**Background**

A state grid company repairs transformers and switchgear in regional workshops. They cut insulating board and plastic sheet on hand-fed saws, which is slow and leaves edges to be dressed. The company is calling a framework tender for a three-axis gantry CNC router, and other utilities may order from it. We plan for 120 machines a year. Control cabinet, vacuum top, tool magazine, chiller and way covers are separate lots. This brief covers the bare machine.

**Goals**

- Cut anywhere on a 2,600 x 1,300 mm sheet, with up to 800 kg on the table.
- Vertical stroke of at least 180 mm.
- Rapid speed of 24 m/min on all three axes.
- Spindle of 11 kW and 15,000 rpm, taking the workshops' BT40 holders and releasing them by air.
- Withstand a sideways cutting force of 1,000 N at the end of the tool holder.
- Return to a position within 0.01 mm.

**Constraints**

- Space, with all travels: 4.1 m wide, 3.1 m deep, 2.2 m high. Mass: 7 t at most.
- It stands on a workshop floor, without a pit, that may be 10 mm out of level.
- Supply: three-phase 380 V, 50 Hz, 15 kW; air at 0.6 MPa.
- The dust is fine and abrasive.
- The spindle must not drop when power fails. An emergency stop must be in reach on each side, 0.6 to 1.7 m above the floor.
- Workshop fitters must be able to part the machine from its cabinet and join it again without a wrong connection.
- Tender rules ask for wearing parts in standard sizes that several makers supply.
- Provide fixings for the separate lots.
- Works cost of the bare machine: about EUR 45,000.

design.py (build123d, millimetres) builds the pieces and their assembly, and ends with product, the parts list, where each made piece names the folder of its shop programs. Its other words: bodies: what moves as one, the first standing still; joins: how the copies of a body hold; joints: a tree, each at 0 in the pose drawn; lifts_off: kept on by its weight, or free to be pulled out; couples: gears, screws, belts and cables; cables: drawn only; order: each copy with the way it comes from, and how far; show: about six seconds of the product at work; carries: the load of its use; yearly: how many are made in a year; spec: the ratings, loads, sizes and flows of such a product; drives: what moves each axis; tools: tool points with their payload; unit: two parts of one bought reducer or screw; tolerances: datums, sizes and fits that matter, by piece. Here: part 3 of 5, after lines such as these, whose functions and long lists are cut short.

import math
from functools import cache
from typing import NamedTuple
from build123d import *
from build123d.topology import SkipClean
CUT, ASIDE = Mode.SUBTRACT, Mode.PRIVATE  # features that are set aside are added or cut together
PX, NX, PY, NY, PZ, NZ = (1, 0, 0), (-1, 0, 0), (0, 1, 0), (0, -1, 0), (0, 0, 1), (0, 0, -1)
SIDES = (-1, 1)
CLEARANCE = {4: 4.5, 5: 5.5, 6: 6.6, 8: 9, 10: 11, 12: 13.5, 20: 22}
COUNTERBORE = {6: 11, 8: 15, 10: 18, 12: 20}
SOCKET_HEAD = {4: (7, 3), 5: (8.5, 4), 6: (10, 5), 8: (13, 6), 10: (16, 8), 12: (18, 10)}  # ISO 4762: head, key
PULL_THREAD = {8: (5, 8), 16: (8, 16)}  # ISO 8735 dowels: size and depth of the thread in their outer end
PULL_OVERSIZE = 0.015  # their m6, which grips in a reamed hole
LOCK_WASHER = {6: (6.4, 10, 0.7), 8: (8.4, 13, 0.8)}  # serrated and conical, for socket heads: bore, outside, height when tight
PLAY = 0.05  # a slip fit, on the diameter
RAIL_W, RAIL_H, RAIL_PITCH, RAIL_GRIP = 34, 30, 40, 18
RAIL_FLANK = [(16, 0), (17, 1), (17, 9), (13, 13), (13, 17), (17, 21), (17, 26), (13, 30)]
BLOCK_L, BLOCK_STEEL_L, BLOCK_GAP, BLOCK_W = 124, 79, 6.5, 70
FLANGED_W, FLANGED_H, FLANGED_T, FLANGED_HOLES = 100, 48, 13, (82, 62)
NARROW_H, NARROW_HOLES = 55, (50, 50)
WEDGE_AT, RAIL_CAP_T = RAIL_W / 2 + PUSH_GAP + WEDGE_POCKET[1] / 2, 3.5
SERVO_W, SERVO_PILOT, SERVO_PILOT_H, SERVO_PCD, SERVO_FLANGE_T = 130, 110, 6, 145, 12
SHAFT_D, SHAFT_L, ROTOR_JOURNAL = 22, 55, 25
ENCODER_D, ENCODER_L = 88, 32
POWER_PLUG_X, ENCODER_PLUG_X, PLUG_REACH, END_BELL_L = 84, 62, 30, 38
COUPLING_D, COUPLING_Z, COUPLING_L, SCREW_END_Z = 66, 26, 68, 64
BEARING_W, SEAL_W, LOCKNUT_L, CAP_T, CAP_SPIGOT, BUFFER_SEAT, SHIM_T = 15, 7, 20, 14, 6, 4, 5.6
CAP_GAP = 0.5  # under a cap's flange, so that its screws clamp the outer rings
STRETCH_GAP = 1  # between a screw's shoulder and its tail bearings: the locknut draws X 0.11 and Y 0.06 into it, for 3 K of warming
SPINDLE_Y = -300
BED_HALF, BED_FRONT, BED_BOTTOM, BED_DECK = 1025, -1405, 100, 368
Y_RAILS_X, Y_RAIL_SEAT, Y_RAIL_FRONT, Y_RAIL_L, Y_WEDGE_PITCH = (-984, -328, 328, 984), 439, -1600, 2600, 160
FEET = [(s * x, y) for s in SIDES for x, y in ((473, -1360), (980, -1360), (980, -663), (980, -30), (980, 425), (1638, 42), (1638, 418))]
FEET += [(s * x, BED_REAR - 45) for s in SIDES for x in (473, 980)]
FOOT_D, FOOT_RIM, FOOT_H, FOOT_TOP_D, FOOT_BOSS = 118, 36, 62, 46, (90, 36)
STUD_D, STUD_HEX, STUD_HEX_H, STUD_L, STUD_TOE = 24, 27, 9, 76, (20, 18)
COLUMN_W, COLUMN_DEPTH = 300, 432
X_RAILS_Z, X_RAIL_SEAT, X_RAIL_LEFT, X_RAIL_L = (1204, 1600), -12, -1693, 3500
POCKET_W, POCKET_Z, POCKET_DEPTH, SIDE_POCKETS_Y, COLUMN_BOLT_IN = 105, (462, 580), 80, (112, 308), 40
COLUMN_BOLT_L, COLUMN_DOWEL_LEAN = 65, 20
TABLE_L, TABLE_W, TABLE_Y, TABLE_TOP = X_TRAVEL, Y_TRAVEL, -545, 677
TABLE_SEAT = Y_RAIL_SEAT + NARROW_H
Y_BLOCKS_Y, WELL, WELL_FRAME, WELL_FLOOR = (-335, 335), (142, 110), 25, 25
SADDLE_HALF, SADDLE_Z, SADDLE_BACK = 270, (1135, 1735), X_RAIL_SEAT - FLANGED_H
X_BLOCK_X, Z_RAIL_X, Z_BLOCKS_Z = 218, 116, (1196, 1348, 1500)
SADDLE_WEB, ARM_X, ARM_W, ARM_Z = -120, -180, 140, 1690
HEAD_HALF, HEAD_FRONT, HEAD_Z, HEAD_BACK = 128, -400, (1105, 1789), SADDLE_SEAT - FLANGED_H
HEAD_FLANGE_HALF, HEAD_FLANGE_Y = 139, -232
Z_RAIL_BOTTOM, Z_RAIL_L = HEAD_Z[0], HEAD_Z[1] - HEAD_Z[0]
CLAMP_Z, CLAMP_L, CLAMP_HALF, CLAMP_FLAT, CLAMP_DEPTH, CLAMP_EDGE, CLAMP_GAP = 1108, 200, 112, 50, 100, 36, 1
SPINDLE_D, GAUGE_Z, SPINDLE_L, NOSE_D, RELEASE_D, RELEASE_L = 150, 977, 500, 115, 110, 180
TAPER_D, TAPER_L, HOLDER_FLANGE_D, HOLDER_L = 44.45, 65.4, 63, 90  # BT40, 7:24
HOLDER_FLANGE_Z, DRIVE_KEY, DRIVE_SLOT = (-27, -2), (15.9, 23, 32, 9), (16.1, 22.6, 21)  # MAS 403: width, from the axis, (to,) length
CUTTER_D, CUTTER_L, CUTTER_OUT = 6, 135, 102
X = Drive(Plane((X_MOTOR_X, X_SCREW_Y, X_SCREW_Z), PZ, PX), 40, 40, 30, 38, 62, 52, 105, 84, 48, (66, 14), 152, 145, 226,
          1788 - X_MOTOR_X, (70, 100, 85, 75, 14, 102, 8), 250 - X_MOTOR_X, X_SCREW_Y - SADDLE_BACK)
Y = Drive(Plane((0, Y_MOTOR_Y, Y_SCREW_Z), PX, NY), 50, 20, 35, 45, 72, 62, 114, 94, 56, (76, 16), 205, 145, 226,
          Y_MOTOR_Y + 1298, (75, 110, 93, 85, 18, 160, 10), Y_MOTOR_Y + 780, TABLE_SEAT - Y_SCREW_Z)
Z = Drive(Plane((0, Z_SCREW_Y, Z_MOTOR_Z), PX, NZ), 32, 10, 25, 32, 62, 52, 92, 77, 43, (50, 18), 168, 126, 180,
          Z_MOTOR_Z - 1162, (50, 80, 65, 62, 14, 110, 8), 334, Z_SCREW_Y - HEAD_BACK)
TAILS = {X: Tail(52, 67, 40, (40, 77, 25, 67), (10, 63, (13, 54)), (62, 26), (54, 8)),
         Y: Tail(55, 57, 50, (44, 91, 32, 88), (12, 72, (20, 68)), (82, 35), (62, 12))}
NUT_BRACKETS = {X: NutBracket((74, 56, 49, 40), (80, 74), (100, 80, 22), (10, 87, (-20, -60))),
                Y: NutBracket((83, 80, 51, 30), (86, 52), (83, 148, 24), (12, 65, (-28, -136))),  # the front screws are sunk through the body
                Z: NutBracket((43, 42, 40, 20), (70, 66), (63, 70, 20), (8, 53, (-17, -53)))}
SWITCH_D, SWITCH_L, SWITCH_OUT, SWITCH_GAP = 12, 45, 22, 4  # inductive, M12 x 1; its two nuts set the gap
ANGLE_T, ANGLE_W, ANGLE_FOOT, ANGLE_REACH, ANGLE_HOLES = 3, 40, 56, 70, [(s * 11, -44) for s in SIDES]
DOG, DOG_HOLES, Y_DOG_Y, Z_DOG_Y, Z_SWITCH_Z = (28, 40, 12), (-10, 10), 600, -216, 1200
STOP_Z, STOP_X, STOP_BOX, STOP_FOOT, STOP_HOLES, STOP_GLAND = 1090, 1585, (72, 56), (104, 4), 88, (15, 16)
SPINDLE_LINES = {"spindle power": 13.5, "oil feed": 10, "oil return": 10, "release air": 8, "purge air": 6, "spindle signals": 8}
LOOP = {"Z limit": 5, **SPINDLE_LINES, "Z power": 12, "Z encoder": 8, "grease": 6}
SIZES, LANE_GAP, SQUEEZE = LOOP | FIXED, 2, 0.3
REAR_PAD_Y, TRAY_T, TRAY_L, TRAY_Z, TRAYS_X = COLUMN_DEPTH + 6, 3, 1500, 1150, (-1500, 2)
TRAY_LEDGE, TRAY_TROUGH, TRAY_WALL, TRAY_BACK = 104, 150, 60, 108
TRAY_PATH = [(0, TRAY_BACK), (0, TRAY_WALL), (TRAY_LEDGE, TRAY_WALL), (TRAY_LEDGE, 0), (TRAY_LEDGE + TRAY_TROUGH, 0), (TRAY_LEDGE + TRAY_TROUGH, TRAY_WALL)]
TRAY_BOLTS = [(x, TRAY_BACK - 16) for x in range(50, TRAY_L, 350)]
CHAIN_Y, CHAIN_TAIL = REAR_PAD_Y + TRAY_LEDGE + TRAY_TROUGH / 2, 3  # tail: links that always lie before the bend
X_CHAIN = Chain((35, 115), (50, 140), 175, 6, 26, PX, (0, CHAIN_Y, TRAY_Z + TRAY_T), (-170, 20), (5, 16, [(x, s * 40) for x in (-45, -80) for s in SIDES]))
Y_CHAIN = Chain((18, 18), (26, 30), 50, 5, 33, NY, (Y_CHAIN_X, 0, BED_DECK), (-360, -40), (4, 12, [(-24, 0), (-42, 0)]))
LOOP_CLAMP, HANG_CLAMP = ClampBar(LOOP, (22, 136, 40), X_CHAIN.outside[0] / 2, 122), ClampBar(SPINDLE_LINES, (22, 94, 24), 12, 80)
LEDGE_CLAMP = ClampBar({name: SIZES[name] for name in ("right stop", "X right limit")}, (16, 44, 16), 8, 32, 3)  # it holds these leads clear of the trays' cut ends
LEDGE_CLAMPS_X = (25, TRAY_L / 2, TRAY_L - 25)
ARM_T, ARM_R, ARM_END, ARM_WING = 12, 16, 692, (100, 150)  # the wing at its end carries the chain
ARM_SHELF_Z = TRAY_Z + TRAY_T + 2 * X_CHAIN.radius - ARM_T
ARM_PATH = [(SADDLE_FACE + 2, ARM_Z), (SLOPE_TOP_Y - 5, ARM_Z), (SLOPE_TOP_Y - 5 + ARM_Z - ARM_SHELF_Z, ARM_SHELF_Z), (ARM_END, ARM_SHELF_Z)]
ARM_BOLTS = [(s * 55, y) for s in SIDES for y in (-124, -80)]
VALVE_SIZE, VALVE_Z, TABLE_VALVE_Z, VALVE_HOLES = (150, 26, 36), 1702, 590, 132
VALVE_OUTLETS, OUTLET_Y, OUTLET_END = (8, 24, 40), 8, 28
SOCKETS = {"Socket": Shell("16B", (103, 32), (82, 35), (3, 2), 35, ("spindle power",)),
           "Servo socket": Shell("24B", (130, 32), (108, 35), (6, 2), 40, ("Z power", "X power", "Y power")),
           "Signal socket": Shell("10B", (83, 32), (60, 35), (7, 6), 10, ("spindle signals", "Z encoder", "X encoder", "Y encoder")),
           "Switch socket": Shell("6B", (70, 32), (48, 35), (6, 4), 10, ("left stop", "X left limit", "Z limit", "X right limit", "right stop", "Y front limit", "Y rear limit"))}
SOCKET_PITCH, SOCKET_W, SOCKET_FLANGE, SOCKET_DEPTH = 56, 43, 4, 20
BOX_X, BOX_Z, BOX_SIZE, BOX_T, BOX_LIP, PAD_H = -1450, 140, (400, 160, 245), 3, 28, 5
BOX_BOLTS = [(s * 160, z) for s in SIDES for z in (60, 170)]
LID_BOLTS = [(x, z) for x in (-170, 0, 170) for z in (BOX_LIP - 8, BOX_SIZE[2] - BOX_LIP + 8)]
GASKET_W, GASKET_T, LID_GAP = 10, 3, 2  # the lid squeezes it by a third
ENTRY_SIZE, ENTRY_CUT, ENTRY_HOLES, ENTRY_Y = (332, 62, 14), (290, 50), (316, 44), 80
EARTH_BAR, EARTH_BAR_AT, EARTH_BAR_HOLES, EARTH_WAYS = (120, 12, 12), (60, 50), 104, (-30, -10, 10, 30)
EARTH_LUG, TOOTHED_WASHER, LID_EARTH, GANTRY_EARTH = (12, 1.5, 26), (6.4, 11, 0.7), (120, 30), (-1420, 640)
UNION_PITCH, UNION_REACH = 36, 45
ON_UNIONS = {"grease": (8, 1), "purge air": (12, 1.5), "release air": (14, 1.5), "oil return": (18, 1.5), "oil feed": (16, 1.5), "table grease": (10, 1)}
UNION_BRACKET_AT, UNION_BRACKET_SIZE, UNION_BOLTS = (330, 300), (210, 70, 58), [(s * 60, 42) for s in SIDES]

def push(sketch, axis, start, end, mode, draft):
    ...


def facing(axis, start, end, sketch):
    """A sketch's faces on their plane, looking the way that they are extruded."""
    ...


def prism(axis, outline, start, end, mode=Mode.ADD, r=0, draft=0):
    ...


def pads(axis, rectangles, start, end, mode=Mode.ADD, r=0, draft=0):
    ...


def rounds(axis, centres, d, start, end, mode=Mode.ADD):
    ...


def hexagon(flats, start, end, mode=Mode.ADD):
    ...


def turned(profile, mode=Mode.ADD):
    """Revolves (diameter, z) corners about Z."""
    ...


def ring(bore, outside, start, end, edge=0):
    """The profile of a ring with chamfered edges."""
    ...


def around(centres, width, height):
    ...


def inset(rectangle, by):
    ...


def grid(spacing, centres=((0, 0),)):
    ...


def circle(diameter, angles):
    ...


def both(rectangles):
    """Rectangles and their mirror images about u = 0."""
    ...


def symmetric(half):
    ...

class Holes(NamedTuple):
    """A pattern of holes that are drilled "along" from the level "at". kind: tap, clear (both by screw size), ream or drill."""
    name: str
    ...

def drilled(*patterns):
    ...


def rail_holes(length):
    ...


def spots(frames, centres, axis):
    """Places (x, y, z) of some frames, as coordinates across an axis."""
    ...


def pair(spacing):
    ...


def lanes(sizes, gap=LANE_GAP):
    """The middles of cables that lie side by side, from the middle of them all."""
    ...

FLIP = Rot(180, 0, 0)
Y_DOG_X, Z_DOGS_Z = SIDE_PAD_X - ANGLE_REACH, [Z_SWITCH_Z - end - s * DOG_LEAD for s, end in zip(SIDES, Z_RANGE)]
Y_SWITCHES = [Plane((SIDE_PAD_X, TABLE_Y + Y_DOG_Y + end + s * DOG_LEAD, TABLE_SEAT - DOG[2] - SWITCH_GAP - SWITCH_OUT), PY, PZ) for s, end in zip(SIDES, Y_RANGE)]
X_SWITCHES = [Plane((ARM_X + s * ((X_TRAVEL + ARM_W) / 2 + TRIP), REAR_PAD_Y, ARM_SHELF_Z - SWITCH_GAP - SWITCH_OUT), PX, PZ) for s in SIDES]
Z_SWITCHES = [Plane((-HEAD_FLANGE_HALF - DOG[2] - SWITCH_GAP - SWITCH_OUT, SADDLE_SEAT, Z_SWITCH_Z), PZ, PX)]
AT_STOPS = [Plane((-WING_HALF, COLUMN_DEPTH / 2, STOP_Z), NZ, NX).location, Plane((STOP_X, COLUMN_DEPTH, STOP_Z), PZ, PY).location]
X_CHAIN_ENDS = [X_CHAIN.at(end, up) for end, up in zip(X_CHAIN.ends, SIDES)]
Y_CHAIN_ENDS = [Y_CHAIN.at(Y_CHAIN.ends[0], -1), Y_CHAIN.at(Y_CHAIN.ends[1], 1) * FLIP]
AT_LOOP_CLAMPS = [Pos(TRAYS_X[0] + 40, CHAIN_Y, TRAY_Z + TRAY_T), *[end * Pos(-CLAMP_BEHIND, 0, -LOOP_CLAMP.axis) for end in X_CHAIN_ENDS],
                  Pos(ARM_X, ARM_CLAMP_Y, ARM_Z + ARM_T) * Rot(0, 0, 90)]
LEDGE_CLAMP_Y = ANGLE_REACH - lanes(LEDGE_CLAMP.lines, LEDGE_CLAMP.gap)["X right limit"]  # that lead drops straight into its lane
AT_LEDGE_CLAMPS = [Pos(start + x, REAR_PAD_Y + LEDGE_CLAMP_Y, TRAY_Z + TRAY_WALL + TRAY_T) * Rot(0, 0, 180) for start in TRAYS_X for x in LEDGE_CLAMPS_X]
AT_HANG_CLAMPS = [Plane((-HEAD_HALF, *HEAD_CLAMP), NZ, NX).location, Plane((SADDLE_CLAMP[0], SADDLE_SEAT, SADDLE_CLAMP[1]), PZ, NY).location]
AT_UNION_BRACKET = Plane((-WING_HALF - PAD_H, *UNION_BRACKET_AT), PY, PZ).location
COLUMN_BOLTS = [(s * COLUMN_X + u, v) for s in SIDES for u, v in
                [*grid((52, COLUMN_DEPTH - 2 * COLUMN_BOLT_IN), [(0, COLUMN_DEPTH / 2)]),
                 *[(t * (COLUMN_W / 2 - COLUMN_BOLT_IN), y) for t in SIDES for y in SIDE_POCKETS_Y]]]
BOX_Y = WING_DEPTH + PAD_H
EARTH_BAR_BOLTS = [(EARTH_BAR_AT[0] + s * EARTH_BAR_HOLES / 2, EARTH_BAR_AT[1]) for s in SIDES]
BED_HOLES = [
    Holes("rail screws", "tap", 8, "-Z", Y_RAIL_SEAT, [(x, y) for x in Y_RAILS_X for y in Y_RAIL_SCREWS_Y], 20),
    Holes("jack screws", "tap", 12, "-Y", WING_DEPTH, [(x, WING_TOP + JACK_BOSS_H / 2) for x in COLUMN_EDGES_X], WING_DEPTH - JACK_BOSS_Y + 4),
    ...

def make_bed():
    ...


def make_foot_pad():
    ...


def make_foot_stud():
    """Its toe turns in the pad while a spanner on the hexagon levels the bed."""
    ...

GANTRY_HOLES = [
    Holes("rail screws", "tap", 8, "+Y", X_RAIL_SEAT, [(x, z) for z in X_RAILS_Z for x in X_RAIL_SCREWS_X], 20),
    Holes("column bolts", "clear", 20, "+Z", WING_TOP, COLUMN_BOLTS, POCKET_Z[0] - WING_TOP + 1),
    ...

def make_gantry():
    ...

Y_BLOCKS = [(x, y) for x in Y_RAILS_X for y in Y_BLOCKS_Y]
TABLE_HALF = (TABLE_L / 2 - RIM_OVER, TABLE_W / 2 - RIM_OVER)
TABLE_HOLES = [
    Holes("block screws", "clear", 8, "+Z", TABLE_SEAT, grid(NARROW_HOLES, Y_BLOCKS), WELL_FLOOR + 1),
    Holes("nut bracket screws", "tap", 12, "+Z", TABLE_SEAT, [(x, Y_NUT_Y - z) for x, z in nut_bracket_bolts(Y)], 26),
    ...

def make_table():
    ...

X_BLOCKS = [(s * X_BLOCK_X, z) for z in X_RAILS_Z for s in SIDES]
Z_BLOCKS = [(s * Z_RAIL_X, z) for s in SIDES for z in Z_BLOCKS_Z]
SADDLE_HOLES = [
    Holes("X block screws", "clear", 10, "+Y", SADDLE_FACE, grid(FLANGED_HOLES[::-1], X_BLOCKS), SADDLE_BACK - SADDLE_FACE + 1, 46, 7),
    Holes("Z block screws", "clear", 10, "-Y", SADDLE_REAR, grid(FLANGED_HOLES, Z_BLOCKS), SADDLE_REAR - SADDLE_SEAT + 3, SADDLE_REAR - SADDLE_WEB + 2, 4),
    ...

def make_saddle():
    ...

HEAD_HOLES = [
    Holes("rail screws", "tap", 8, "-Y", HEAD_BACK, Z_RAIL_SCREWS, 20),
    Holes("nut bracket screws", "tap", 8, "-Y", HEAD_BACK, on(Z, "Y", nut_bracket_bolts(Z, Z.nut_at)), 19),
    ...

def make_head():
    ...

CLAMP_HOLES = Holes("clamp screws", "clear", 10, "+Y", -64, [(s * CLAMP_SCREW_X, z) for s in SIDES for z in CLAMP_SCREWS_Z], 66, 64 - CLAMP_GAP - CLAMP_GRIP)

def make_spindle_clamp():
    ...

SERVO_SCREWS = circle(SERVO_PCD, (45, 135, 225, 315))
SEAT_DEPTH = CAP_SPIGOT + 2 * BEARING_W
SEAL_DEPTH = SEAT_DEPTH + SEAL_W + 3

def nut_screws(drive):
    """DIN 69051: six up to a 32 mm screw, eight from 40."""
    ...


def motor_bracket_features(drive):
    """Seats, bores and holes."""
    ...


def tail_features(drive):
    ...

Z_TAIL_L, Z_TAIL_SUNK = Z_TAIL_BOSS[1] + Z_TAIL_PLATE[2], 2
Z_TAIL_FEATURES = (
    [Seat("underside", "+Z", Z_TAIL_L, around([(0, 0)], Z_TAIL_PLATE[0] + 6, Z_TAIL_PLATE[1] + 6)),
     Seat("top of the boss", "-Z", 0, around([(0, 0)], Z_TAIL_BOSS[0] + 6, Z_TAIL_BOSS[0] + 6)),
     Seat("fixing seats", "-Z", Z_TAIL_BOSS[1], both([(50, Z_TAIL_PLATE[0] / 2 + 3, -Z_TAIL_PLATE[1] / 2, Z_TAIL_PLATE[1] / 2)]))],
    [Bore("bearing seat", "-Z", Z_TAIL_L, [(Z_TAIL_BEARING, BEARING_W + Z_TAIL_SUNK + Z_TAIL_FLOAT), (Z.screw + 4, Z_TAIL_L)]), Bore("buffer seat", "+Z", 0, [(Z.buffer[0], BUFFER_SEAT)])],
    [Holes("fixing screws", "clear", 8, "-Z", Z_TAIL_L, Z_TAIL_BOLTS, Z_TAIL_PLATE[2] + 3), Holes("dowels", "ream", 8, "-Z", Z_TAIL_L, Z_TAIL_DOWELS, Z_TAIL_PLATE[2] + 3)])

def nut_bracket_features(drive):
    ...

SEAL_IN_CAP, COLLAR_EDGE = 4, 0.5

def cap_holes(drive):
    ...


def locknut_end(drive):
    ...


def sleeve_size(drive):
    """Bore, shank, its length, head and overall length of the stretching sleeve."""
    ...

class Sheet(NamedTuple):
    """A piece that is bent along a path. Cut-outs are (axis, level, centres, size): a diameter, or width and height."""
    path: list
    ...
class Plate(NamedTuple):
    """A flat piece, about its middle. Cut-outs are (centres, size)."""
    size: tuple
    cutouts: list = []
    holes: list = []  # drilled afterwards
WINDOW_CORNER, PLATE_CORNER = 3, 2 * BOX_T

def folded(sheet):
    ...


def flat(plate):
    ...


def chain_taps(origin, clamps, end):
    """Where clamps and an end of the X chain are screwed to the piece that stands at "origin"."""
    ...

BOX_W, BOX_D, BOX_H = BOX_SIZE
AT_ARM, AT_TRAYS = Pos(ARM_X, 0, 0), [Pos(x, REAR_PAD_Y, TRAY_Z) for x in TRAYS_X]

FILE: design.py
SOCKETS_Y = {name: (1.5 - k) * SOCKET_PITCH for k, name in enumerate(SOCKETS)}
UNIONS = {name: ((k - (len(ON_UNIONS) - 1) / 2) * UNION_PITCH, UNION_REACH) for k, name in enumerate(ON_UNIONS)}
ANGLE = Sheet([(ANGLE_REACH + 16, 0), (0, 0), (0, -ANGLE_FOOT)], ANGLE_T, ANGLE_T, (-ANGLE_W / 2, ANGLE_W / 2),
              [("Z", 0, [(0, ANGLE_REACH)], SWITCH_D + 0.5), ("Y", 0, ANGLE_HOLES, CLEARANCE[6])])
ARM = Sheet(ARM_PATH, ARM_T, ARM_R, (-ARM_W / 2, ARM_W / 2), [],
            [Holes("fixing screws", "clear", 8, "-Z", ARM_Z + ARM_T, ARM_BOLTS, ARM_T + 2),
             Holes("cable clamp", "tap", 5, "-Z", ARM_Z + ARM_T, spots([AT_ARM.inverse() * AT_LOOP_CLAMPS[3]], pair(LOOP_CLAMP.holes), "Z"), ARM_T + 2),
             Holes("chain end and its clamp", "tap", 5, "-Z", ARM_SHELF_Z + ARM_T, chain_taps(AT_ARM, AT_LOOP_CLAMPS[2:3], X_CHAIN_ENDS[1]), ARM_T + 2)], ARM_WING)
TRAY = Sheet(TRAY_PATH, TRAY_T, TRAY_T, (0, TRAY_L), [("Y", 0, TRAY_BOLTS, CLEARANCE[8])],
             [Holes("chain end and clamps", "tap", 5, "-Z", TRAY_T, chain_taps(AT_TRAYS[0], AT_LOOP_CLAMPS[:2], X_CHAIN_ENDS[0]), TRAY_T + 2),
              Holes("ledge clamps", "tap", 5, "-Z", TRAY_WALL + TRAY_T, [(x, LEDGE_CLAMP_Y + y) for x in LEDGE_CLAMPS_X for _, y in pair(LEDGE_CLAMP.holes)], TRAY_T + 2)])
BOX = Sheet([(BOX_D, BOX_H - BOX_LIP), (BOX_D, BOX_H), (0, BOX_H), (0, 0), (BOX_D, 0), (BOX_D, BOX_LIP)], BOX_T, BOX_T, (-BOX_W / 2, BOX_W / 2),
            [("Y", 0, BOX_BOLTS, CLEARANCE[8]), ("Y", 0, EARTH_BAR_BOLTS, CLEARANCE[6]), ("Z", BOX_H, [(0, ENTRY_Y)], ENTRY_CUT)],
            [Holes("lid", "tap", 5, "-Y", BOX_D, LID_BOLTS, BOX_T + 2), Holes("entry plate", "tap", 5, "-Z", BOX_H, grid(ENTRY_HOLES, [(0, ENTRY_Y)]), BOX_T + 2)])
BOX_END = Plate((BOX_D, BOX_H))
SOCKET_PLATE = Plate((BOX_D, BOX_H), [([(0, SOCKETS_Y[name])], shell.cut) for name, shell in SOCKETS.items()],
                     [Holes("sockets", "tap", 4, "-Z", BOX_T, [p for name, shell in SOCKETS.items() for p in grid(shell.holes, [(0, SOCKETS_Y[name])])], BOX_T + 2)])
LID = Plate((BOX_W + 2 * BOX_T, BOX_H), [([(x, z - BOX_H / 2) for x, z in LID_BOLTS], CLEARANCE[5])], [Holes("earth", "tap", 6, "-Z", BOX_T, [LID_EARTH], BOX_T + 2)])
UNION_BRACKET = Sheet([(0, UNION_BRACKET_SIZE[2]), (0, 0), (UNION_BRACKET_SIZE[1], 0)], BOX_T, BOX_T, tuple(s * UNION_BRACKET_SIZE[0] / 2 for s in SIDES),
                      [("Y", 0, UNION_BOLTS, CLEARANCE[8]), *[("Z", 0, [place], ON_UNIONS[name][0] + 0.5) for name, place in UNIONS.items()]])


def make_switch_bracket():
    return folded(ANGLE)


def make_cable_arm():
    return folded(ARM)


def make_cable_tray():
    return folded(TRAY)


def make_connector_box():
    return folded(BOX)


def make_box_end():
    return flat(BOX_END)


def make_socket_plate():
    return flat(SOCKET_PLATE)


def make_box_lid():
    return flat(LID)


def make_union_bracket():
    """It keeps oil, air and grease out of the connector box."""
    return folded(UNION_BRACKET)


DOG_SCREWS = Holes("fixing screws", "clear", 6, "-Z", DOG[2], [(0, y) for y in DOG_HOLES], DOG[2] + 0.5, 7)


def make_switch_dog():
    with BuildPart() as dog:
        pads("Z", around([(0, 0)], *DOG[:2]), 0, DOG[2])
        drilled(DOG_SCREWS)
    return dog.part

# ---------------------------------------------------------------- bought: fasteners
@cache
def make_cap_screw(size, length):
    head, key = SOCKET_HEAD[size]
    with BuildPart() as screw:
        turned([(0, -length), (size - 1.2, -length), (size, 0.6 - length), (size, 0), (head, 0), (head, 0.9 * size), (0.9 * head, size), (0, size)])
        hexagon(key, size, 0.45 * size, CUT)
    return screw.part


def make_column_bolt():
    with BuildPart() as bolt:
        hexagon(30, 0, 12.5)
        turned([(0, -COLUMN_BOLT_L), (18.8, -COLUMN_BOLT_L), (20, 0.6 - COLUMN_BOLT_L), (20, 0), (0, 0)])
    return bolt.part


def make_nut(size, flats, height):
    with BuildPart() as nut:
        hexagon(flats, 0, height)
        rounds("Z", [(0, 0)], size, 0, height, CUT)
    return nut.part


def make_ring(bore, outside, length):
    with BuildPart() as piece:
        turned(ring(bore, outside, 0, length))
    return piece.part


def make_dowel(d, length):
    with BuildPart() as pin:
        turned([(0, 0), (0.8 * d, 0), (d, 0.1 * d), (d, length - 0.1 * d), (0.8 * d, length), (0, length)])
    return pin.part


def make_pull_dowel(d, length):
    """It is drawn out of its blind hole by its thread, before the piece that it pins is taken off."""
    size, depth = PULL_THREAD[d]
    with BuildPart() as pin:
        add(make_dowel(d + PULL_OVERSIZE, length))
        drilled(Holes("pulling thread", "tap", size, "-Z", length, [(0, 0)], depth))
    return pin.part


# ---------------------------------------------------------------- bought: guides, with z along the rail and y up from its foot
def make_rail_cap():
    """It closes a counterbore flush with the rail's top, and keeps chips from the wipers."""
    with BuildPart() as cap:
        rounds("Y", [(0, 0)], COUNTERBORE[8], RAIL_H - RAIL_CAP_T, RAIL_H)
    return cap.part


def make_rail(length):
    with BuildPart() as rail:
        prism("Z", symmetric(RAIL_FLANK), 0, length)
        drilled(Holes("rail screws", "clear", 8, "-Y", RAIL_H, [(0, z) for z in rail_holes(length)], RAIL_H, RAIL_H - RAIL_GRIP))
    return rail.part


FLANGED_TAPS = Holes("fixing screws", "tap", 10, "-Y", FLANGED_H, grid(FLANGED_HOLES), FLANGED_T)
NARROW_TAPS = Holes("fixing screws", "tap", 8, "-Y", NARROW_H, grid(NARROW_HOLES), 12)
NIPPLE_Y, NIPPLE_L = 39, 9


def make_block(flanged):
    height = FLANGED_H if flanged else NARROW_H
    with BuildPart() as block:
        pads("Z", [(-BLOCK_W / 2, BLOCK_W / 2, BLOCK_GAP, height)], -BLOCK_STEEL_L / 2, BLOCK_STEEL_L / 2)
        if flanged:
            pads("Z", [(-FLANGED_W / 2, FLANGED_W / 2, height - FLANGED_T, height)], -BLOCK_STEEL_L / 2, BLOCK_STEEL_L / 2)
        pads("Z", [(1 - BLOCK_W / 2, BLOCK_W / 2 - 1, BLOCK_GAP + 0.5, FLANGED_H - 1.5)], 3 - BLOCK_L / 2, BLOCK_L / 2 - 3, r=3)  # roller returns
        pads("Z", [(3 - BLOCK_W / 2, BLOCK_W / 2 - 3, BLOCK_GAP + 0.5, FLANGED_H - 4)], -BLOCK_L / 2, BLOCK_L / 2, r=3)  # wipers
        rounds("Z", [(0, NIPPLE_Y)], 8, 0, BLOCK_L / 2 + NIPPLE_L)
        prism("Z", symmetric([(x + PLAY, y + PLAY * (y > 25)) for x, y in RAIL_FLANK]), -BLOCK_L, BLOCK_L, CUT)
        drilled(FLANGED_TAPS if flanged else NARROW_TAPS)
    return block.part


# ---------------------------------------------------------------- bought: feed drives
def ball_race(bore, outside, width):
    """Pitch circle and size of the balls."""
    return (bore + outside) / 2 + 0.03 * (outside - bore), min(0.26 * (outside - bore), 0.55 * width)


@cache
def make_inner_ring(bore, outside, width):
    """With its row of balls."""
    pitch, ball = ball_race(bore, outside, width)
    with BuildPart() as inner:
        turned(ring(bore, pitch - 0.6 * ball, 0, width, 0.4))
        with Locations((0, 0, width / 2)):
            Torus(pitch / 2, ball / 2)
    return inner.part


@cache
def make_outer_ring(bore, outside, width):
    """With its two shields."""
    pitch, ball = ball_race(bore, outside, width)
    lip, rim = pitch - 0.6 * ball + 2 * PLAY, pitch + 0.6 * ball
    with BuildPart() as outer:
        turned([(rim, 0), (outside - 1, 0), (outside, 0.5), (outside, width - 0.5), (outside - 1, width), (rim, width), (rim, width - 0.8), (lip, width - 0.8),
                (lip, width - 2), (rim, width - 2), (rim, 2), (lip, 2), (lip, 0.8), (rim, 0.8)])
        with Locations((0, 0, width / 2)):
            Torus(pitch / 2, ball / 2 + 0.15, mode=CUT)
    return outer.part


def make_seal(drive):
    """Radial shaft seal."""
    with BuildPart() as seal:
        turned([(drive.seal, 0), (drive.seal, SEAL_W), (drive.seal - 3, SEAL_W), (drive.seal - 3, 1.5), (drive.land + 4, 1.5), (drive.land + 4, SEAL_W - 1),
                (drive.land, SEAL_W - 1), (drive.land, SEAL_W - 2), (drive.land + 1.5, 0)])
    return seal.part


def make_locknut(drive):
    with BuildPart() as nut:
        turned(ring(drive.journal, drive.locknut, 0, LOCKNUT_L, 0.8))
        with Locations((0, 0, LOCKNUT_L / 2)), PolarLocations(drive.locknut / 2, 4):
            Box(5, 5, LOCKNUT_L, mode=CUT)
    return nut.part


def tail_locknut(drive):
    """Where the locknut at the far end starts."""
    if drive is Z:
        return drive.tail + Z_TAIL_L - Z_TAIL_SUNK
    return drive.tail + SEAT_DEPTH + sleeve_size(drive)[4] + TAILS[drive].washer[1]


def screw_threads(drive):
    return [(locknut_end(drive) - LOCKNUT_L - 4, locknut_end(drive) + 3), (tail_locknut(drive) - 3, tail_locknut(drive) + LOCKNUT_L + 5)]


def make_ball_screw(drive):
    """Ground, with its ends finished to order; the ball track isn't drawn. Each step has a lead-in, a long one where a seal's lip climbs it."""
    (start, _), (_, end) = screw_threads(drive)
    near, far = drive.bracket - CAP_SPIGOT, tail_locknut(drive) - BEARING_W if drive is Z else drive.tail + CAP_SPIGOT - STRETCH_GAP
    land, ramp = CAP_SPIGOT + CAP_T + 1, 2.5
    with BuildPart() as screw:
        turned([(0, SCREW_END_Z), (SHAFT_D - 2, SCREW_END_Z), (SHAFT_D, SCREW_END_Z + 1), (SHAFT_D, start), (drive.journal - 2, start), (drive.journal, start + 1),
                (drive.journal, near), (drive.land - 2, near), (drive.land, near + ramp), (drive.land, near + land), (drive.screw, near + land + 2),
                (drive.screw, far - land - 2), (drive.land, far - land), (drive.land, far - ramp), (drive.land - 2, far),
                (drive.journal, far), (drive.journal, end - 1), (drive.journal - 2, end), (8, end), (0, end - 6)])
    return screw.part


def nut_holes(drive):
    return Holes("nut screws", "clear", drive.nut[6], "-Z", drive.nut[4], nut_screws(drive), drive.nut[4])


def make_ball_nut(drive):
    """With a DIN 69051 flange. X is preloaded by its balls; Y and Z are double nuts, preloaded by the spacer between their halves."""
    body, flange, _, flats, thickness, length, _ = drive.nut
    middle = thickness - length / 2
    spacer = [] if drive is X else [(body - PLAY, middle - 3), (body - 2, middle - 3), (body - 2, middle + 3), (body - PLAY, middle + 3)]
    with BuildPart() as nut:
        turned([(drive.screw + 2 * PLAY, thickness - length), (body - 2, thickness - length), (body - PLAY, thickness - length + 1), *spacer,
                (body - PLAY, 0), (flange, 0), (flange, thickness), (drive.screw + 2 * PLAY, thickness)])
        pads("Z", [(-flange, flange, s * flats / 2, s * flange) for s in SIDES], 0, thickness, CUT)
        drilled(nut_holes(drive))
    return nut.part


def make_buffer(drive):
    return make_ring(drive.screw + 3, drive.buffer[0] - 2 * PLAY, drive.buffer[1] + BUFFER_SEAT)


def make_coupling():
    """Double disc coupling with two clamp hubs."""
    hub, pack = 24, 5
    with BuildPart() as coupling:
        turned(ring(SHAFT_D, 44, 0, COUPLING_L))
        for start, end in ((0, hub), (hub + pack, COUPLING_L - hub - pack), (COUPLING_L - hub, COUPLING_L)):
            turned(ring(30, COUPLING_D, start, end, 1))
        rounds("Z", circle(52, range(0, 360, 60)), 9, hub - 1, COUPLING_L - hub + 1)
        rounds("Y", [(22, hub / 2), (22, COUPLING_L - hub / 2)], 11, 10, COUPLING_D, CUT)
    return coupling.part


def plug(x, z, d, foot):
    """An angled, keyed plug on its socket; its cable leaves toward -y."""
    rounds("X", [(0, z)], d + 2, foot, x)
    pads("Z", [(foot, foot + 8, -d / 2 - 3, d / 2 + 3)], z - d / 2 - 3, z + d / 2 + 3, r=2)
    rounds("Y", [(x, z)], d, d / 2 + 1, 6 - PLUG_REACH)
    rounds("Y", [(x, z)], d - 6, 0, -PLUG_REACH)


def stator_end(drive):
    """The Z motor's brake lies in its longer bell."""
    return END_BELL_L * (2 if drive is Z else 1) - drive.motor


def make_servo_flange():
    with BuildPart() as flange:
        pads("Z", around([(0, 0)], SERVO_W, SERVO_W), 0, -SERVO_FLANGE_T, r=12)
        turned([(0, SERVO_PILOT_H), (SERVO_PILOT - 2, SERVO_PILOT_H), (SERVO_PILOT - PLAY, SERVO_PILOT_H - 1), (SERVO_PILOT - PLAY, 0), (70, 0), (70, -20), (0, -20)])
        rounds("Z", [(0, 0)], ROTOR_JOURNAL + 2 * PLAY, SERVO_PILOT_H, -20, CUT)
        rounds("Z", SERVO_SCREWS, CLEARANCE[8], 0, -SERVO_FLANGE_T, CUT)
    return flange.part


def make_servo_stator(drive):
    """In its fluted frame."""
    end = stator_end(drive)
    with BuildPart() as stator:
        pads("Z", around([(0, 0)], SERVO_W, SERVO_W), -SERVO_FLANGE_T, end, r=4)
        rounds("Z", grid((SERVO_W - 8, SERVO_W - 8)), 54, -SERVO_FLANGE_T, end, CUT)
        grooves = [(s * SERVO_W / 2, t * 19) for s in SIDES for t in SIDES]
        pads("Z", around(grooves, 6, 9) + around([g[::-1] for g in grooves], 9, 6), -SERVO_FLANGE_T, end, CUT)
        rounds("Z", [(0, 0)], 70, -SERVO_FLANGE_T, end, CUT)
    return stator.part


def make_servo_bell(drive):
    """With the power plug and the heads of the tie rods."""
    start, step = stator_end(drive), END_BELL_L - drive.motor - 8
    with BuildPart() as bell:
        prism("Z", circle(SERVO_W, [45 * k + 22.5 for k in range(8)]), start, step, r=6)
        turned([(0, step), (116, step), (116, 8 - drive.motor), (104, -drive.motor), (0, -drive.motor)])
        rounds("Z", circle(108, range(45, 405, 90)), 12, step, -drive.motor)
        plug(POWER_PLUG_X, END_BELL_L / 2 - drive.motor, 24, 56)
        rounds("Z", [(0, 0)], ROTOR_JOURNAL + 2 * PLAY, start, -drive.motor, CUT)
    return bell.part


def make_servo_rotor(drive):
    bell, journal = stator_end(drive), ROTOR_JOURNAL
    with BuildPart() as rotor:
        turned([(0, SHAFT_L), (SHAFT_D - 2, SHAFT_L), (SHAFT_D, SHAFT_L - 1), (SHAFT_D, SERVO_PILOT_H), (journal, SERVO_PILOT_H), (journal, -20 - PLAY), (34, -20 - PLAY), (34, -28), (68, -28),
                (68, bell + 8), (34, bell + 8), (34, bell + PLAY), (journal, bell + PLAY), (journal, -drive.motor - 8), (56, -drive.motor - 8), (56, -drive.motor - 11), (0, -drive.motor - 11)])
    return rotor.part


def make_encoder():
    """The cap with the reading head of the 23-bit encoder, whose disc turns with the rotor."""
    with BuildPart() as cap:
        turned([(ENCODER_D - 8, 0), (ENCODER_D, 0), (ENCODER_D, 4 - ENCODER_L), (ENCODER_D - 8, -ENCODER_L), (0, -ENCODER_L), (0, -14), (ENCODER_D - 8, -14)])
        plug(ENCODER_PLUG_X, -ENCODER_L / 2, 18, 41)
    return cap.part


# ---------------------------------------------------------------- bought: the motor spindle, with z up from the taper's gauge line
FRONT_BEARING, FRONT_BEARINGS_Z, REAR_BEARING, REAR_BEARINGS_Z = (65, 100, 18), (24, 106), (50, 80, 16), (420, 446)
STATOR_Z, SPRINGS_Z = (170, 370), (190, 430)
SPINDLE_TOP = GAUGE_Z + SPINDLE_L + RELEASE_L
SPINDLE_PORTS = lanes(SPINDLE_LINES)
RELEASE_BORE, RELEASE_ROD, RELEASE_STROKE, RELEASE_PISTON_T, RELEASE_ROOMS_Z = 96, 40, 16, 12, (48, 86, 124)  # three pistons on one rod


def revolved(profile):
    with BuildPart() as piece:
        turned(profile)
    return piece.part


def make_spindle_housing():
    return revolved([(68, 6), (NOSE_D - 4, 6), (NOSE_D, 8), (NOSE_D, 18), (SPINDLE_D, 32), (SPINDLE_D, SPINDLE_L - 2), (SPINDLE_D - 4, SPINDLE_L), (72, SPINDLE_L),
                     (72, 462), (80, 462), (80, 446), (72, 446), (72, 436), (80, 436), (80, 420), (72, 420), (72, 410), (138, 410), (138, 134), (90, 134), (90, 124), (100, 124), (100, 106), (90, 106), (90, 42),
                     (100, 42), (100, 24), (90, 24), (90, 20), (68, 20)])


def make_spindle_stator():
    """Laminations in their grooved oil jacket, with the end windings."""
    low, high = STATOR_Z
    jacket = [p for z in range(low + 8, high - 8, 24) for p in ((138, z), (130, z), (130, z + 16), (138, z + 16))]
    return revolved([(86, low), (92, low), (92, low - 30), (126, low - 30), (126, low), (138, low), *jacket, (138, high), (126, high), (126, high + 30), (92, high + 30), (92, high), (86, high)])


def make_spindle_rotor():
    return revolved(ring(62, 85, STATOR_Z[0] - 5, STATOR_Z[1] + 5, 1))


def make_spindle_shaft():
    """Its nose has the two drive keys of a BT40."""
    width, start, end, length = DRIVE_KEY
    with BuildPart() as shaft:
        turned([(TAPER_D, 0), (67, 0), (67, 24), (65, 24), (65, 42), (75, 42), (75, 106), (65, 106), (65, 124), (74, 124), (74, STATOR_Z[0] - 5), (62, STATOR_Z[0] - 5),
                (62, 400), (58, 400), (58, 420), (50, 420), (50, 436), (58, 436), (58, 446), (50, 446), (50, 462), (58, 462), (58, 490), (36, 490), (36, SPRINGS_Z[0]), (18, SPRINGS_Z[0]), (18, 130), (32, 130),
                (32, TAPER_L), (TAPER_D - TAPER_L * 7 / 24, TAPER_L)])
        pads("Z", both([(start, end, -width / 2, width / 2)]), 0, -length)
    return shaft.part


def make_drawbar():
    """With the grippers that close round the pull stud."""
    return revolved([(15, 88), (26, 88), (26, 116), (18, 122), (18, SPRINGS_Z[1]), (36, SPRINGS_Z[1]), (36, SPRINGS_Z[1] + 14), (22, SPRINGS_Z[1] + 14), (22, 505), (50, 505),
                     (50, 515), (0, 515), (0, 102), (15, 102)])


def make_disc_springs():
    steps = range(SPRINGS_Z[0], SPRINGS_Z[1] + 1, 6)
    return revolved([(18.2 + 10 * (k % 2), z) for k, z in enumerate(steps)] + [(25.5 + 10 * (k % 2), z) for k, z in enumerate(steps)][::-1])


def make_release_cylinder():
    """Tandem air cylinder and terminal head, with the sockets and unions on top."""
    with BuildPart() as cylinder:
        turned([(72, 0), (132, 0), (132, 16), (RELEASE_D + 8, 16), (RELEASE_D + 8, 40), (RELEASE_D, 44), (RELEASE_D, RELEASE_L - 18), (RELEASE_D - 16, RELEASE_L - 10),
                (0, RELEASE_L - 10), (0, 36), (72, 36)])
        rounds("Z", [(0, 0)], RELEASE_ROD, 0, RELEASE_ROOMS_Z[-1], CUT)
        for floor in RELEASE_ROOMS_Z:
            rounds("Z", [(0, 0)], RELEASE_BORE, floor, floor + RELEASE_STROKE + RELEASE_PISTON_T, CUT)
        rounds("Z", circle(124, range(30, 390, 60)), 8, 16, 24)
        for name, y in SPINDLE_PORTS.items():
            rounds("Z", [(0, y)], LOOP[name] + 1, RELEASE_L - 10, RELEASE_L)
    return cylinder.part


def make_release_piston():
    with BuildPart() as piston:
        rounds("Z", [(0, 0)], RELEASE_ROD, 20, RELEASE_ROOMS_Z[-1] + RELEASE_STROKE)
        for floor in RELEASE_ROOMS_Z:
            rounds("Z", [(0, 0)], RELEASE_BORE, floor + RELEASE_STROKE, floor + RELEASE_STROKE + RELEASE_PISTON_T)
    return piston.part


def make_tool_holder():
    """BT40 chuck with its M16 pull stud and an ER16 collet and nut."""
    (under, top), (width, floor, length), vee = HOLDER_FLANGE_Z, DRIVE_SLOT, -16.6
    with BuildPart() as holder:
        turned([(0, 100), (11, 100), (15, 97), (15, 93), (10, 90), (10, 76), (23, 72), (23, TAPER_L), (TAPER_D - TAPER_L * 7 / 24, TAPER_L), (TAPER_D, 0), (TAPER_D, top),
                (HOLDER_FLANGE_D, top), (HOLDER_FLANGE_D, vee + 5), (53, vee + 2), (53, vee - 2), (HOLDER_FLANGE_D, vee - 5), (HOLDER_FLANGE_D, under), (34, under), (34, 26 - HOLDER_L),
                (24, 25 - HOLDER_L), (24, 19 - HOLDER_L), (34, 18 - HOLDER_L), (34, 3 - HOLDER_L), (28, -HOLDER_L), (CUTTER_D, -HOLDER_L),
                (CUTTER_D, CUTTER_L - CUTTER_OUT - HOLDER_L), (0, CUTTER_L - CUTTER_OUT - HOLDER_L)])
        for s in SIDES:
            pads("X", [(-width / 2, width / 2, top - length, top + width / 2)], s * floor, s * HOLDER_FLANGE_D, CUT, r=8)
    return holder.part


def make_cutter():
    """Two flutes, with the end bevelled to its edges."""
    with BuildPart() as cutter:
        rounds("Z", [(0, 0)], CUTTER_D, 0, CUTTER_L)
        pads("Z", [(0.6, 4, 0, 4), (-4, -0.6, -4, 0)], 0, 32, CUT)
        for s in SIDES:
            prism("X", [(0, 0), (-4 * s, 0), (-4 * s, 1)], 0, 4 * s, CUT)
    return cutter.part


# ---------------------------------------------------------------- bought: switches and fittings
ENTRY_X = lanes({name: SIZES[name] for name in [*[line for shell in SOCKETS.values() for line in shell.cables], "gantry earth"]}, 10)


def make_switch():
    return revolved([(0, SWITCH_OUT), (SWITCH_D, SWITCH_OUT), (SWITCH_D, SWITCH_OUT - SWITCH_L + 4), (8, SWITCH_OUT - SWITCH_L), (0, SWITCH_OUT - SWITCH_L)])


def make_cable_clamp(clamp):
    """Its two halves squeeze the lines' sheaths."""
    width, _, height = clamp.size
    with BuildPart() as bar:
        pads("Z", around([(0, 0)], *clamp.size[:2]), 0, height, r=4)
        for name, lane in lanes(clamp.lines, clamp.gap).items():
            rounds("X", [(-lane, clamp.axis)], SIZES[name] - SQUEEZE, -width, width, CUT)
        rounds("Z", pair(clamp.holes), CLEARANCE[5], 0, height, CUT)
    return bar.part


def chain_links(chain, pivots):
    """Side plates, inner and outer in turn, from pivot to pivot, with two crossbars on each pair."""
    (room, inner), (height, width) = chain.inside, chain.outside
    middle, bar = (inner + width) / 4, (height - room) / 2
    for k, (a, b) in enumerate(zip(pivots, pivots[1:])):
        centre, angle = ((a[0] + b[0]) / 2, (a[1] + b[1]) / 2), math.degrees(math.atan2(b[1] - a[1], b[0] - a[0]))
        with BuildSketch() as plate, Locations(Location(centre, angle)):
            SlotCenterToCenter(chain.pitch, height - k % 2 - 0.5)
        with BuildSketch() as crossbars, Locations(Location(centre, angle)), Locations(*pair(height - bar)):
            Rectangle(height / 3, bar)
        for s in SIDES:
            ends = (s * (middle - 1), s * width / 2) if k % 2 else (s * inner / 2, s * middle)
            push(facing("Y", *ends, plate.sketch), "Y", *ends, Mode.ADD, 0)
        push(facing("Y", -middle, middle, crossbars.sketch), "Y", -middle, middle, Mode.ADD, 0)


def make_chain_bend(chain):
    """The stretch of an energy chain that rolls, about the middle of its bend."""
    with BuildPart() as bend:
        chain_links(chain, [*[(k * chain.pitch, -chain.radius) for k in range(-CHAIN_TAIL, 0)], *circle(2 * chain.radius, range(-90, 91, 180 // chain.bent))])
    return bend.part


def make_chain_end(chain):
    """The mounting bracket, about its pivot."""
    (room, inner), (height, width), (size, _, holes) = chain.inside, chain.outside, chain.screws
    with BuildPart() as end:
        pads("Y", [(-2 * height, 0, -height / 2, height / 2)], -width / 2, width / 2)
        rounds("Y", [(0, 0)], height, -width / 2, width / 2)
        pads("Y", [(-2 * height, height, -room / 2, room / 2), (-2 * height, -height / 2, 0, height), (0, height, -height, height)], -inner / 2, inner / 2, CUT)
        rounds("Z", holes, CLEARANCE[size], -height / 2, 0, CUT)
    return end.part


def make_entry_plate():
    with BuildPart() as plate:
        pads("Z", around([(0, 0)], *ENTRY_SIZE[:2]), 0, ENTRY_SIZE[2], r=5)
        for name, x in ENTRY_X.items():
            rounds("Z", [(x, 0)], SIZES[name] - SQUEEZE, 0, ENTRY_SIZE[2], CUT)
        rounds("Z", grid(ENTRY_HOLES), CLEARANCE[5], 0, ENTRY_SIZE[2], CUT)
    return plate.part


def make_socket(shell):
    (length, width), (along, across), top, floor = shell.cut, shell.contacts, 28, 14
    with BuildPart() as socket:
        pads("Z", around([(0, 0)], shell.holes[0] + 10, SOCKET_W), 0, SOCKET_FLANGE, r=4)
        pads("Z", around([(0, 0)], shell.holes[0] - 10, SOCKET_W), SOCKET_FLANGE, top, r=4)
        pads("Z", around([(0, 0)], length - 2, width - 2), 0, -SOCKET_DEPTH, r=3)
        pads("Z", around([(0, 0)], length, width), top, floor, CUT, r=3)
        pads("Z", [(-4, 4, width / 2 - 3, width / 2)], floor, top)  # key
        pads("Z", both([(length / 2 - 2, length / 2, -4, 4)]), floor, top - 1)  # earth contacts, which meet first
        with Locations((0, 0, floor)), GridLocations((length - 10) / along, (width - 8) / across, along, across):
            Cylinder(2 if shell.amps > 16 else 0.8, 10, align=(Align.CENTER, Align.CENTER, Align.MIN))
        rounds("Z", grid(shell.holes), CLEARANCE[4], 0, SOCKET_FLANGE, CUT)
    return socket.part


def make_lid_gasket():
    outline = around([(0, 0)], LID.size[0], BOX_H - 2 * PLATE_CORNER)
    with BuildPart() as gasket:
        pads("Z", outline, 0, -GASKET_T)
        pads("Z", [inset(outline[0], GASKET_W)], 0, -GASKET_T, CUT)
    return gasket.part


def make_earth_bar():
    length, width, height = EARTH_BAR
    with BuildPart() as bar:
        pads("Y", around([(0, 0)], length, width), 0, height)
        rounds("Y", [(x, 0) for x in EARTH_WAYS], 8, height, height + 4)  # terminal screws
        rounds("Y", [(s * EARTH_BAR_HOLES / 2, 0) for s in SIDES], CLEARANCE[6], 0, height, CUT)
    return bar.part


def make_earth_lug():
    width, thickness, length = EARTH_LUG
    with BuildPart() as lug:
        pads("Z", [(-width / 2, length, -width / 2, width / 2)], 0, thickness, r=5)
        pads("X", [(-4, 4, 0, 8)], width, length, r=3)
        rounds("Z", [(0, 0)], CLEARANCE[6], 0, thickness, CUT)
    return lug.part


def make_union(name):
    size, _ = ON_UNIONS[name]
    with BuildPart() as union:
        hexagon(size + 6, 0, 7)
        rounds("Z", [(0, 0)], size, -SOCKET_DEPTH, 22)
        rounds("Z", [(0, 0)], size / 2 - 1, -SOCKET_DEPTH, 22, CUT)
    return union.part


def make_union_nut(name):
    size, _ = ON_UNIONS[name]
    return make_nut(size, 1.5 * size, size / 2)


def make_stop_box():
    (side, height), (length, thickness), (gland, reach) = STOP_BOX, STOP_FOOT, STOP_GLAND
    with BuildPart() as box:
        pads("Z", around([(0, 0)], side, length), 0, thickness, r=6)
        pads("Z", around([(0, 0)], side, side), thickness, height, r=6)
        rounds("X", [(0, height / 2)], gland, side / 2, side / 2 + reach)
        rounds("Z", pair(STOP_HOLES), CLEARANCE[5], 0, thickness, CUT)
    return box.part


def make_stop_button():
    return revolved([(0, 0), (30, 0), (30, 10), (20, 10), (20, 18), (40, 18), (40, 26), (30, 32), (0, 33)])


SADDLE_OUTLETS = [(s * x, way) for s in SIDES for x in VALVE_OUTLETS for way in SIDES]
TABLE_OUTLETS = [(x, way) for x, way in SADDLE_OUTLETS if abs(x) > VALVE_OUTLETS[0]] + [(VALVE_OUTLETS[0], -1)]  # the nut's section is cross-ported


def make_grease_valve(outlets):
    """Progressive distributor: outlets above and below, each with its line, and the inlet in front."""
    with BuildPart() as valve:
        pads("Y", around([(0, 0)], VALVE_SIZE[0], VALVE_SIZE[2]), 0, VALVE_SIZE[1], r=3)
        for side in SIDES:
            rounds("Z", [(x, OUTLET_Y) for x, way in outlets if way == side], 8, 0, side * OUTLET_END)
        rounds("Y", [(0, 0)], 10, 0, VALVE_SIZE[1] + 8)
        rounds("Y", [(s * VALVE_HOLES / 2, 0) for s in SIDES], CLEARANCE[6], 0, VALVE_SIZE[1], CUT)
    return valve.part


# ---------------------------------------------------------------- where the copies stand
AXES = {"X": X, "Y": Y, "Z": Z}
AT_TABLE, AT_SPINDLE, AT_CLAMP, AT_BOX = Pos(0, TABLE_Y, 0), Pos(0, SPINDLE_Y, GAUGE_Z), Pos(0, SPINDLE_Y, CLAMP_Z), Pos(BOX_X, BOX_Y, BOX_Z)
AT_SOCKET_PLATE, AT_BOX_END = (AT_BOX * Plane((s * BOX_W / 2, BOX_D / 2, BOX_H / 2), (0, s, 0), (s, 0, 0)).location for s in SIDES)
AT_SOCKETS = {name: AT_SOCKET_PLATE * Pos(0, y, BOX_T) for name, y in SOCKETS_Y.items()}
AT_LID = AT_BOX * Plane((0, BOX_D + LID_GAP, BOX_H / 2), NX, PY).location
AT_ENTRY, AT_EARTH_BAR = AT_BOX * Pos(0, ENTRY_Y, BOX_H), AT_BOX * Pos(EARTH_BAR_AT[0], BOX_T, EARTH_BAR_AT[1])
AT_LUGS = [AT_LID * Pos(*LID_EARTH) * Rot(0, 180, 0), Plane((GANTRY_EARTH[0], COLUMN_DEPTH, GANTRY_EARTH[1]), NZ, PY).location]
AT_UNIONS = {name: AT_UNION_BRACKET * Pos(*place) for name, place in UNIONS.items()}
AT_DOGS = [*[Plane((-HEAD_FLANGE_HALF, Z_DOG_Y, z), NY, NX).location for z in Z_DOGS_Z], AT_TABLE * Pos(Y_DOG_X, Y_DOG_Y, TABLE_SEAT) * FLIP]
AT_VALVES = [Pos(0, SADDLE_BACK, VALVE_Z), Pos(0, TABLE_Y + TABLE_HALF[1], TABLE_VALVE_Z)]
AT_SWITCHES = [frame.location for frame in (*X_SWITCHES, *Y_SWITCHES, *Z_SWITCHES)]
CHAINS = {"X": (X_CHAIN, X_CHAIN_ENDS), "Y": (Y_CHAIN, Y_CHAIN_ENDS)}
RAIL_LENGTHS = {X: X_RAIL_L, Y: Y_RAIL_L, Z: Z_RAIL_L}
TOOL_TIP = (0, SPINDLE_Y, GAUGE_Z - HOLDER_L - CUTTER_OUT)
DOWEL, DOWEL_IN, COLUMN_DOWEL, FOOT_NUT_H = (8, 32), 15, (16, 50), 21.5


def at(drive, z):
    return drive.frame.location * Pos(0, 0, z)


def at_shim(drive):
    return drive.frame.location * Plane((0, drive.reach - SHIM_T, drive.nut_at), PX, PY).location


def named(patterns, name):
    return next(holes for holes in patterns if holes.name == name)


def heads(patterns, name, grip=None, frame=Location()):
    """Places of screws: in the counterbores of a pattern, or over its tapped holes by the thickness that they grip."""
    return [frame * seat for seat in named(patterns, name).seats(None if grip is None else -grip)]


def housings(drive):
    return [at(drive, drive.bracket), *([] if drive is Z else [at(drive, drive.tail) * FLIP])]


def caps(drive):
    return [housing * Pos(0, 0, CAP_GAP) for housing in housings(drive)]


def bearings(drive):
    starts = [drive.bracket - SEAT_DEPTH, *([] if drive is Z else [drive.tail + CAP_SPIGOT])]
    return [at(drive, z + k * BEARING_W) for z in starts for k in range(2)]


def seals(drive):
    """In the motor bracket, in its cap, in the tail block and in its cap."""
    return [place for housing, cap in zip(housings(drive), caps(drive)) for place in (housing * Pos(0, 0, -SEAL_DEPTH), cap * Pos(0, 0, SEAL_IN_CAP) * FLIP)]


def buffers(drive):
    seat = Pos(0, 0, CAP_T - BUFFER_SEAT)
    return [cap * seat for cap in caps(drive)] + ([at(Z, Z.tail + BUFFER_SEAT) * FLIP] if drive is Z else [])


def locknuts(drive):
    return [at(drive, locknut_end(drive) - LOCKNUT_L), at(drive, tail_locknut(drive))]


def dowels(patterns, name, frame=Location(), depth=DOWEL_IN):
    return [frame * seat for holes in patterns if holes.name == name for seat in holes.seats(depth)]


def bearing_size(drive):
    return drive.journal, drive.bearing, BEARING_W


PLACES = {
    "Y rail": [Plane((x, Y_RAIL_FRONT, Y_RAIL_SEAT), NX, PY).location for x in Y_RAILS_X],
    "Y block": [Plane((x, TABLE_Y + y, Y_RAIL_SEAT), NX, PY).location for x, y in Y_BLOCKS],
    "X rail": [Plane((X_RAIL_LEFT, X_RAIL_SEAT, z), PZ, PX).location for z in X_RAILS_Z],
    "X block": [Plane((x, X_RAIL_SEAT, z), (0, 0, x), (x, 0, 0)).location for x, z in X_BLOCKS],
    "Z rail": [Pos(s * Z_RAIL_X, HEAD_BACK, Z_RAIL_BOTTOM) for s in SIDES],
    "Z block": [Pos(x, HEAD_BACK, z) for x, z in Z_BLOCKS],
    "Column dowel": dowels(BED_HOLES, "column dowels", depth=COLUMN_DOWEL[1] / 2),
    "X bracket dowel": dowels(GANTRY_HOLES, "motor bracket dowels"),
    "Y bracket dowel": dowels(BED_HOLES, "motor bracket dowels"),
    "Z bracket dowel": dowels(SADDLE_HOLES, "motor bracket dowels"),
    "X nut dowel": dowels(SADDLE_HOLES, "nut bracket dowels"),
    "Y nut dowel": dowels(TABLE_HOLES, "nut bracket dowels", AT_TABLE),
    "Z nut dowel": dowels(HEAD_HOLES, "nut bracket dowels"),
    "X tail dowel": dowels(GANTRY_HOLES, "tail block dowels"),
    "Y tail dowel": dowels(BED_HOLES, "tail block dowels"),
    "Z tail dowel": dowels(SADDLE_HOLES, "tail plate dowels"),
    "Toothed lock washer": heads(BED_HOLES, "earth bar", BOX_T + EARTH_BAR[2]) + [lug * Pos(0, 0, EARTH_LUG[1]) for lug in AT_LUGS],
    "Switch nut": [place * Pos(0, ANGLE_REACH, z) for place in AT_SWITCHES for z in (0, -ANGLE_T - 6)]}
PLACES |= {f"{axis} rail cap": [rail * Pos(0, 0, z) for rail in PLACES[f"{axis} rail"] for z in rail_holes(RAIL_LENGTHS[drive])] for axis, drive in AXES.items()}

# Socket cap screws: size, length, places
SCREWS = {
    "Y rail screw": (8, 35, heads(BED_HOLES, "rail screws", RAIL_GRIP)),
    "X rail screw": (8, 35, heads(GANTRY_HOLES, "rail screws", RAIL_GRIP)),
    "Z rail screw": (8, 35, heads(HEAD_HOLES, "rail screws", RAIL_GRIP)),
    "Y block screw": (8, 35, [Pos(x, TABLE_Y + y, TABLE_SEAT + WELL_FLOOR) for x, y in grid(NARROW_HOLES, Y_BLOCKS)]),
    "X block screw": (10, 50, heads(SADDLE_HOLES, "X block screws")),
    "Z block screw": (10, 40, heads(SADDLE_HOLES, "Z block screws")),
    "Clamp screw": (10, 45, heads([CLAMP_HOLES], "clamp screws", frame=AT_CLAMP)),
    "X tail screw": (10, 35, heads(tail_features(X)[2], "fixing screws", frame=at(X, X.tail))),
    "Y tail screw": (12, 40, heads(tail_features(Y)[2], "fixing screws", frame=at(Y, Y.tail))),
    "Z tail screw": (8, 25, heads(Z_TAIL_FEATURES[2], "fixing screws", frame=at(Z, Z.tail))),
    "Switch bracket screw": (6, 16, [place * Plane((x, ANGLE_T, z), z_dir=PY).location for place in AT_SWITCHES for x, z in ANGLE_HOLES]),
    "Dog screw": (6, 16, [place for dog in AT_DOGS for place in heads([DOG_SCREWS], "fixing screws", frame=dog)]),
    "Stop screw": (5, 14, [stop * Pos(*hole, STOP_FOOT[1]) for stop in AT_STOPS for hole in pair(STOP_HOLES)]),
    "Arm screw": (8, 25, heads(SADDLE_HOLES, "cable arm", ARM_T)),
    "Tray screw": (8, 16, heads(GANTRY_HOLES, "cable trays", TRAY_T)),
    "Cable clamp screw": (5, 50, [bar * Pos(*hole, LOOP_CLAMP.size[2]) for bar in AT_LOOP_CLAMPS for hole in pair(LOOP_CLAMP.holes)]),
    "Ledge clamp screw": (5, 20, [bar * Pos(*hole, LEDGE_CLAMP.size[2]) for bar in AT_LEDGE_CLAMPS for hole in pair(LEDGE_CLAMP.holes)]),
    "Hanging clamp screw": (5, 35, [bar * Pos(*hole, HANG_CLAMP.size[2]) for bar in AT_HANG_CLAMPS for hole in pair(HANG_CLAMP.holes)]),
    **{f"{axis} chain screw": (*chain.screws[:2], [end * Pos(*hole, -chain.inside[0] / 2) for end in ends for hole in chain.screws[2]]) for axis, (chain, ends) in CHAINS.items()},
    "Valve screw": (6, 40, heads(SADDLE_HOLES, "grease valve", VALVE_SIZE[1]) + heads(TABLE_HOLES, "grease valve", VALVE_SIZE[1], AT_TABLE)),
    "Box screw": (8, 16, heads(BED_HOLES, "connector box", BOX_T)),
    "Lid screw": (5, 12, heads(BOX.holes, "lid", BOX_T + LID_GAP, AT_BOX)),
    "Earth bar screw": (6, 30, heads(BED_HOLES, "earth bar", BOX_T + EARTH_BAR[2] + TOOTHED_WASHER[2])),
    "Earth screw": (6, 10, [lug * Pos(0, 0, EARTH_LUG[1] + TOOTHED_WASHER[2]) for lug in AT_LUGS]),
    "Union bracket screw": (8, 16, heads(BED_HOLES, "union bracket", BOX_T)),
    "Entry screw": (5, 20, heads(BOX.holes, "entry plate", ENTRY_SIZE[2], AT_BOX)),
    "Socket screw": (4, 10, heads(SOCKET_PLATE.holes, "sockets", SOCKET_FLANGE, AT_SOCKET_PLATE))}
for axis, drive in AXES.items():
    SCREWS |= {
        f"{axis} bracket screw": (10 if drive is Z else 12, 35, heads(motor_bracket_features(drive)[2], "fixing screws", frame=at(drive, 0))),
        f"{axis} motor screw": (8, 25, heads(motor_bracket_features(drive)[2], "motor screws", SERVO_FLANGE_T, at(drive, 0))),
        f"{axis} cap screw": (6, 20, [place for cap in caps(drive) for place in heads([cap_holes(drive)], "cap screws", frame=cap)]),
        f"{axis} nut screw": (drive.nut[6], 35 if drive is Y else 30, heads([nut_holes(drive)], "nut screws", frame=at(drive, drive.nut_at))),
        f"{axis} nut bracket screw": (NUT_BRACKETS[drive].bolts[0], {X: 45, Y: 50, Z: 40}[drive], heads(nut_bracket_features(drive)[2], "fixing screws", frame=at(drive, drive.nut_at)))}

# Screws that clamp only 3 mm of sheet stretch too little to stay tight, so they stand on lock washers
LOCKED = {f"{name} lock washer": SCREWS[f"{name} screw"] for name in ("Switch bracket", "Tray", "Box", "Union bracket")}
for washer, (size, length, seats) in LOCKED.items():
    PLACES[washer] = seats
    SCREWS[washer.replace("lock washer", "screw")] = (size, length, [seat * Pos(0, 0, LOCK_WASHER[size][2]) for seat in seats])


def screws(name):
    size, length, places = SCREWS[name]
    return placed(make_cap_screw(size, length), places)


def lock_washers(name):
    return placed(make_ring(*LOCK_WASHER[LOCKED[name][0]]), PLACES[name])


def placed(piece, places):
    return [place * piece for place in places]


if __name__ == "__main__":
    servo_flange, servo_encoder, coupling, dowel = make_servo_flange(), make_encoder(), make_coupling(), make_dowel(*DOWEL)
    flanged_block, rail_cap, pull_dowel = make_block(True), make_rail_cap(), make_pull_dowel(*DOWEL)
    assembly = Compound(children=[
        Location() * make_bed(),  # Bed-1
        *placed(make_foot_pad(), [Pos(x, y, 0) for x, y in FEET]),  # Foot pad
        *placed(make_foot_stud(), [Pos(x, y, FOOT_H) for x, y in FEET]),  # Foot stud
        *placed(make_nut(STUD_D, 36, FOOT_NUT_H), [Pos(x, y, BED_BOTTOM - FOOT_NUT_H) for x, y in FEET]),  # Foot nut
        Location() * make_gantry(),  # Gantry-1
        *placed(make_pull_dowel(*COLUMN_DOWEL), PLACES["Column dowel"]),  # Column dowel
        *placed(make_ring(21, 37, 3), [Pos(x, y, POCKET_Z[0]) for x, y in COLUMN_BOLTS]),  # Column washer
        *placed(make_column_bolt(), [Pos(x, y, POCKET_Z[0] + 3) for x, y in COLUMN_BOLTS]),  # Column bolt
        AT_TABLE * make_table(),  # Table-1
        Location() * make_saddle(),  # Saddle-1
        Location() * make_head(),  # Head-1
        AT_CLAMP * make_spindle_clamp(),  # Spindle clamp-1
        *screws("Clamp screw"),  # Clamp screw
        *placed(make_rail(Y_RAIL_L), PLACES["Y rail"]),  # Y rail
        *screws("Y rail screw"),  # Y rail screw
        *placed(rail_cap, PLACES["Y rail cap"]),  # Y rail cap
        *placed(make_block(False), PLACES["Y block"]),  # Y block
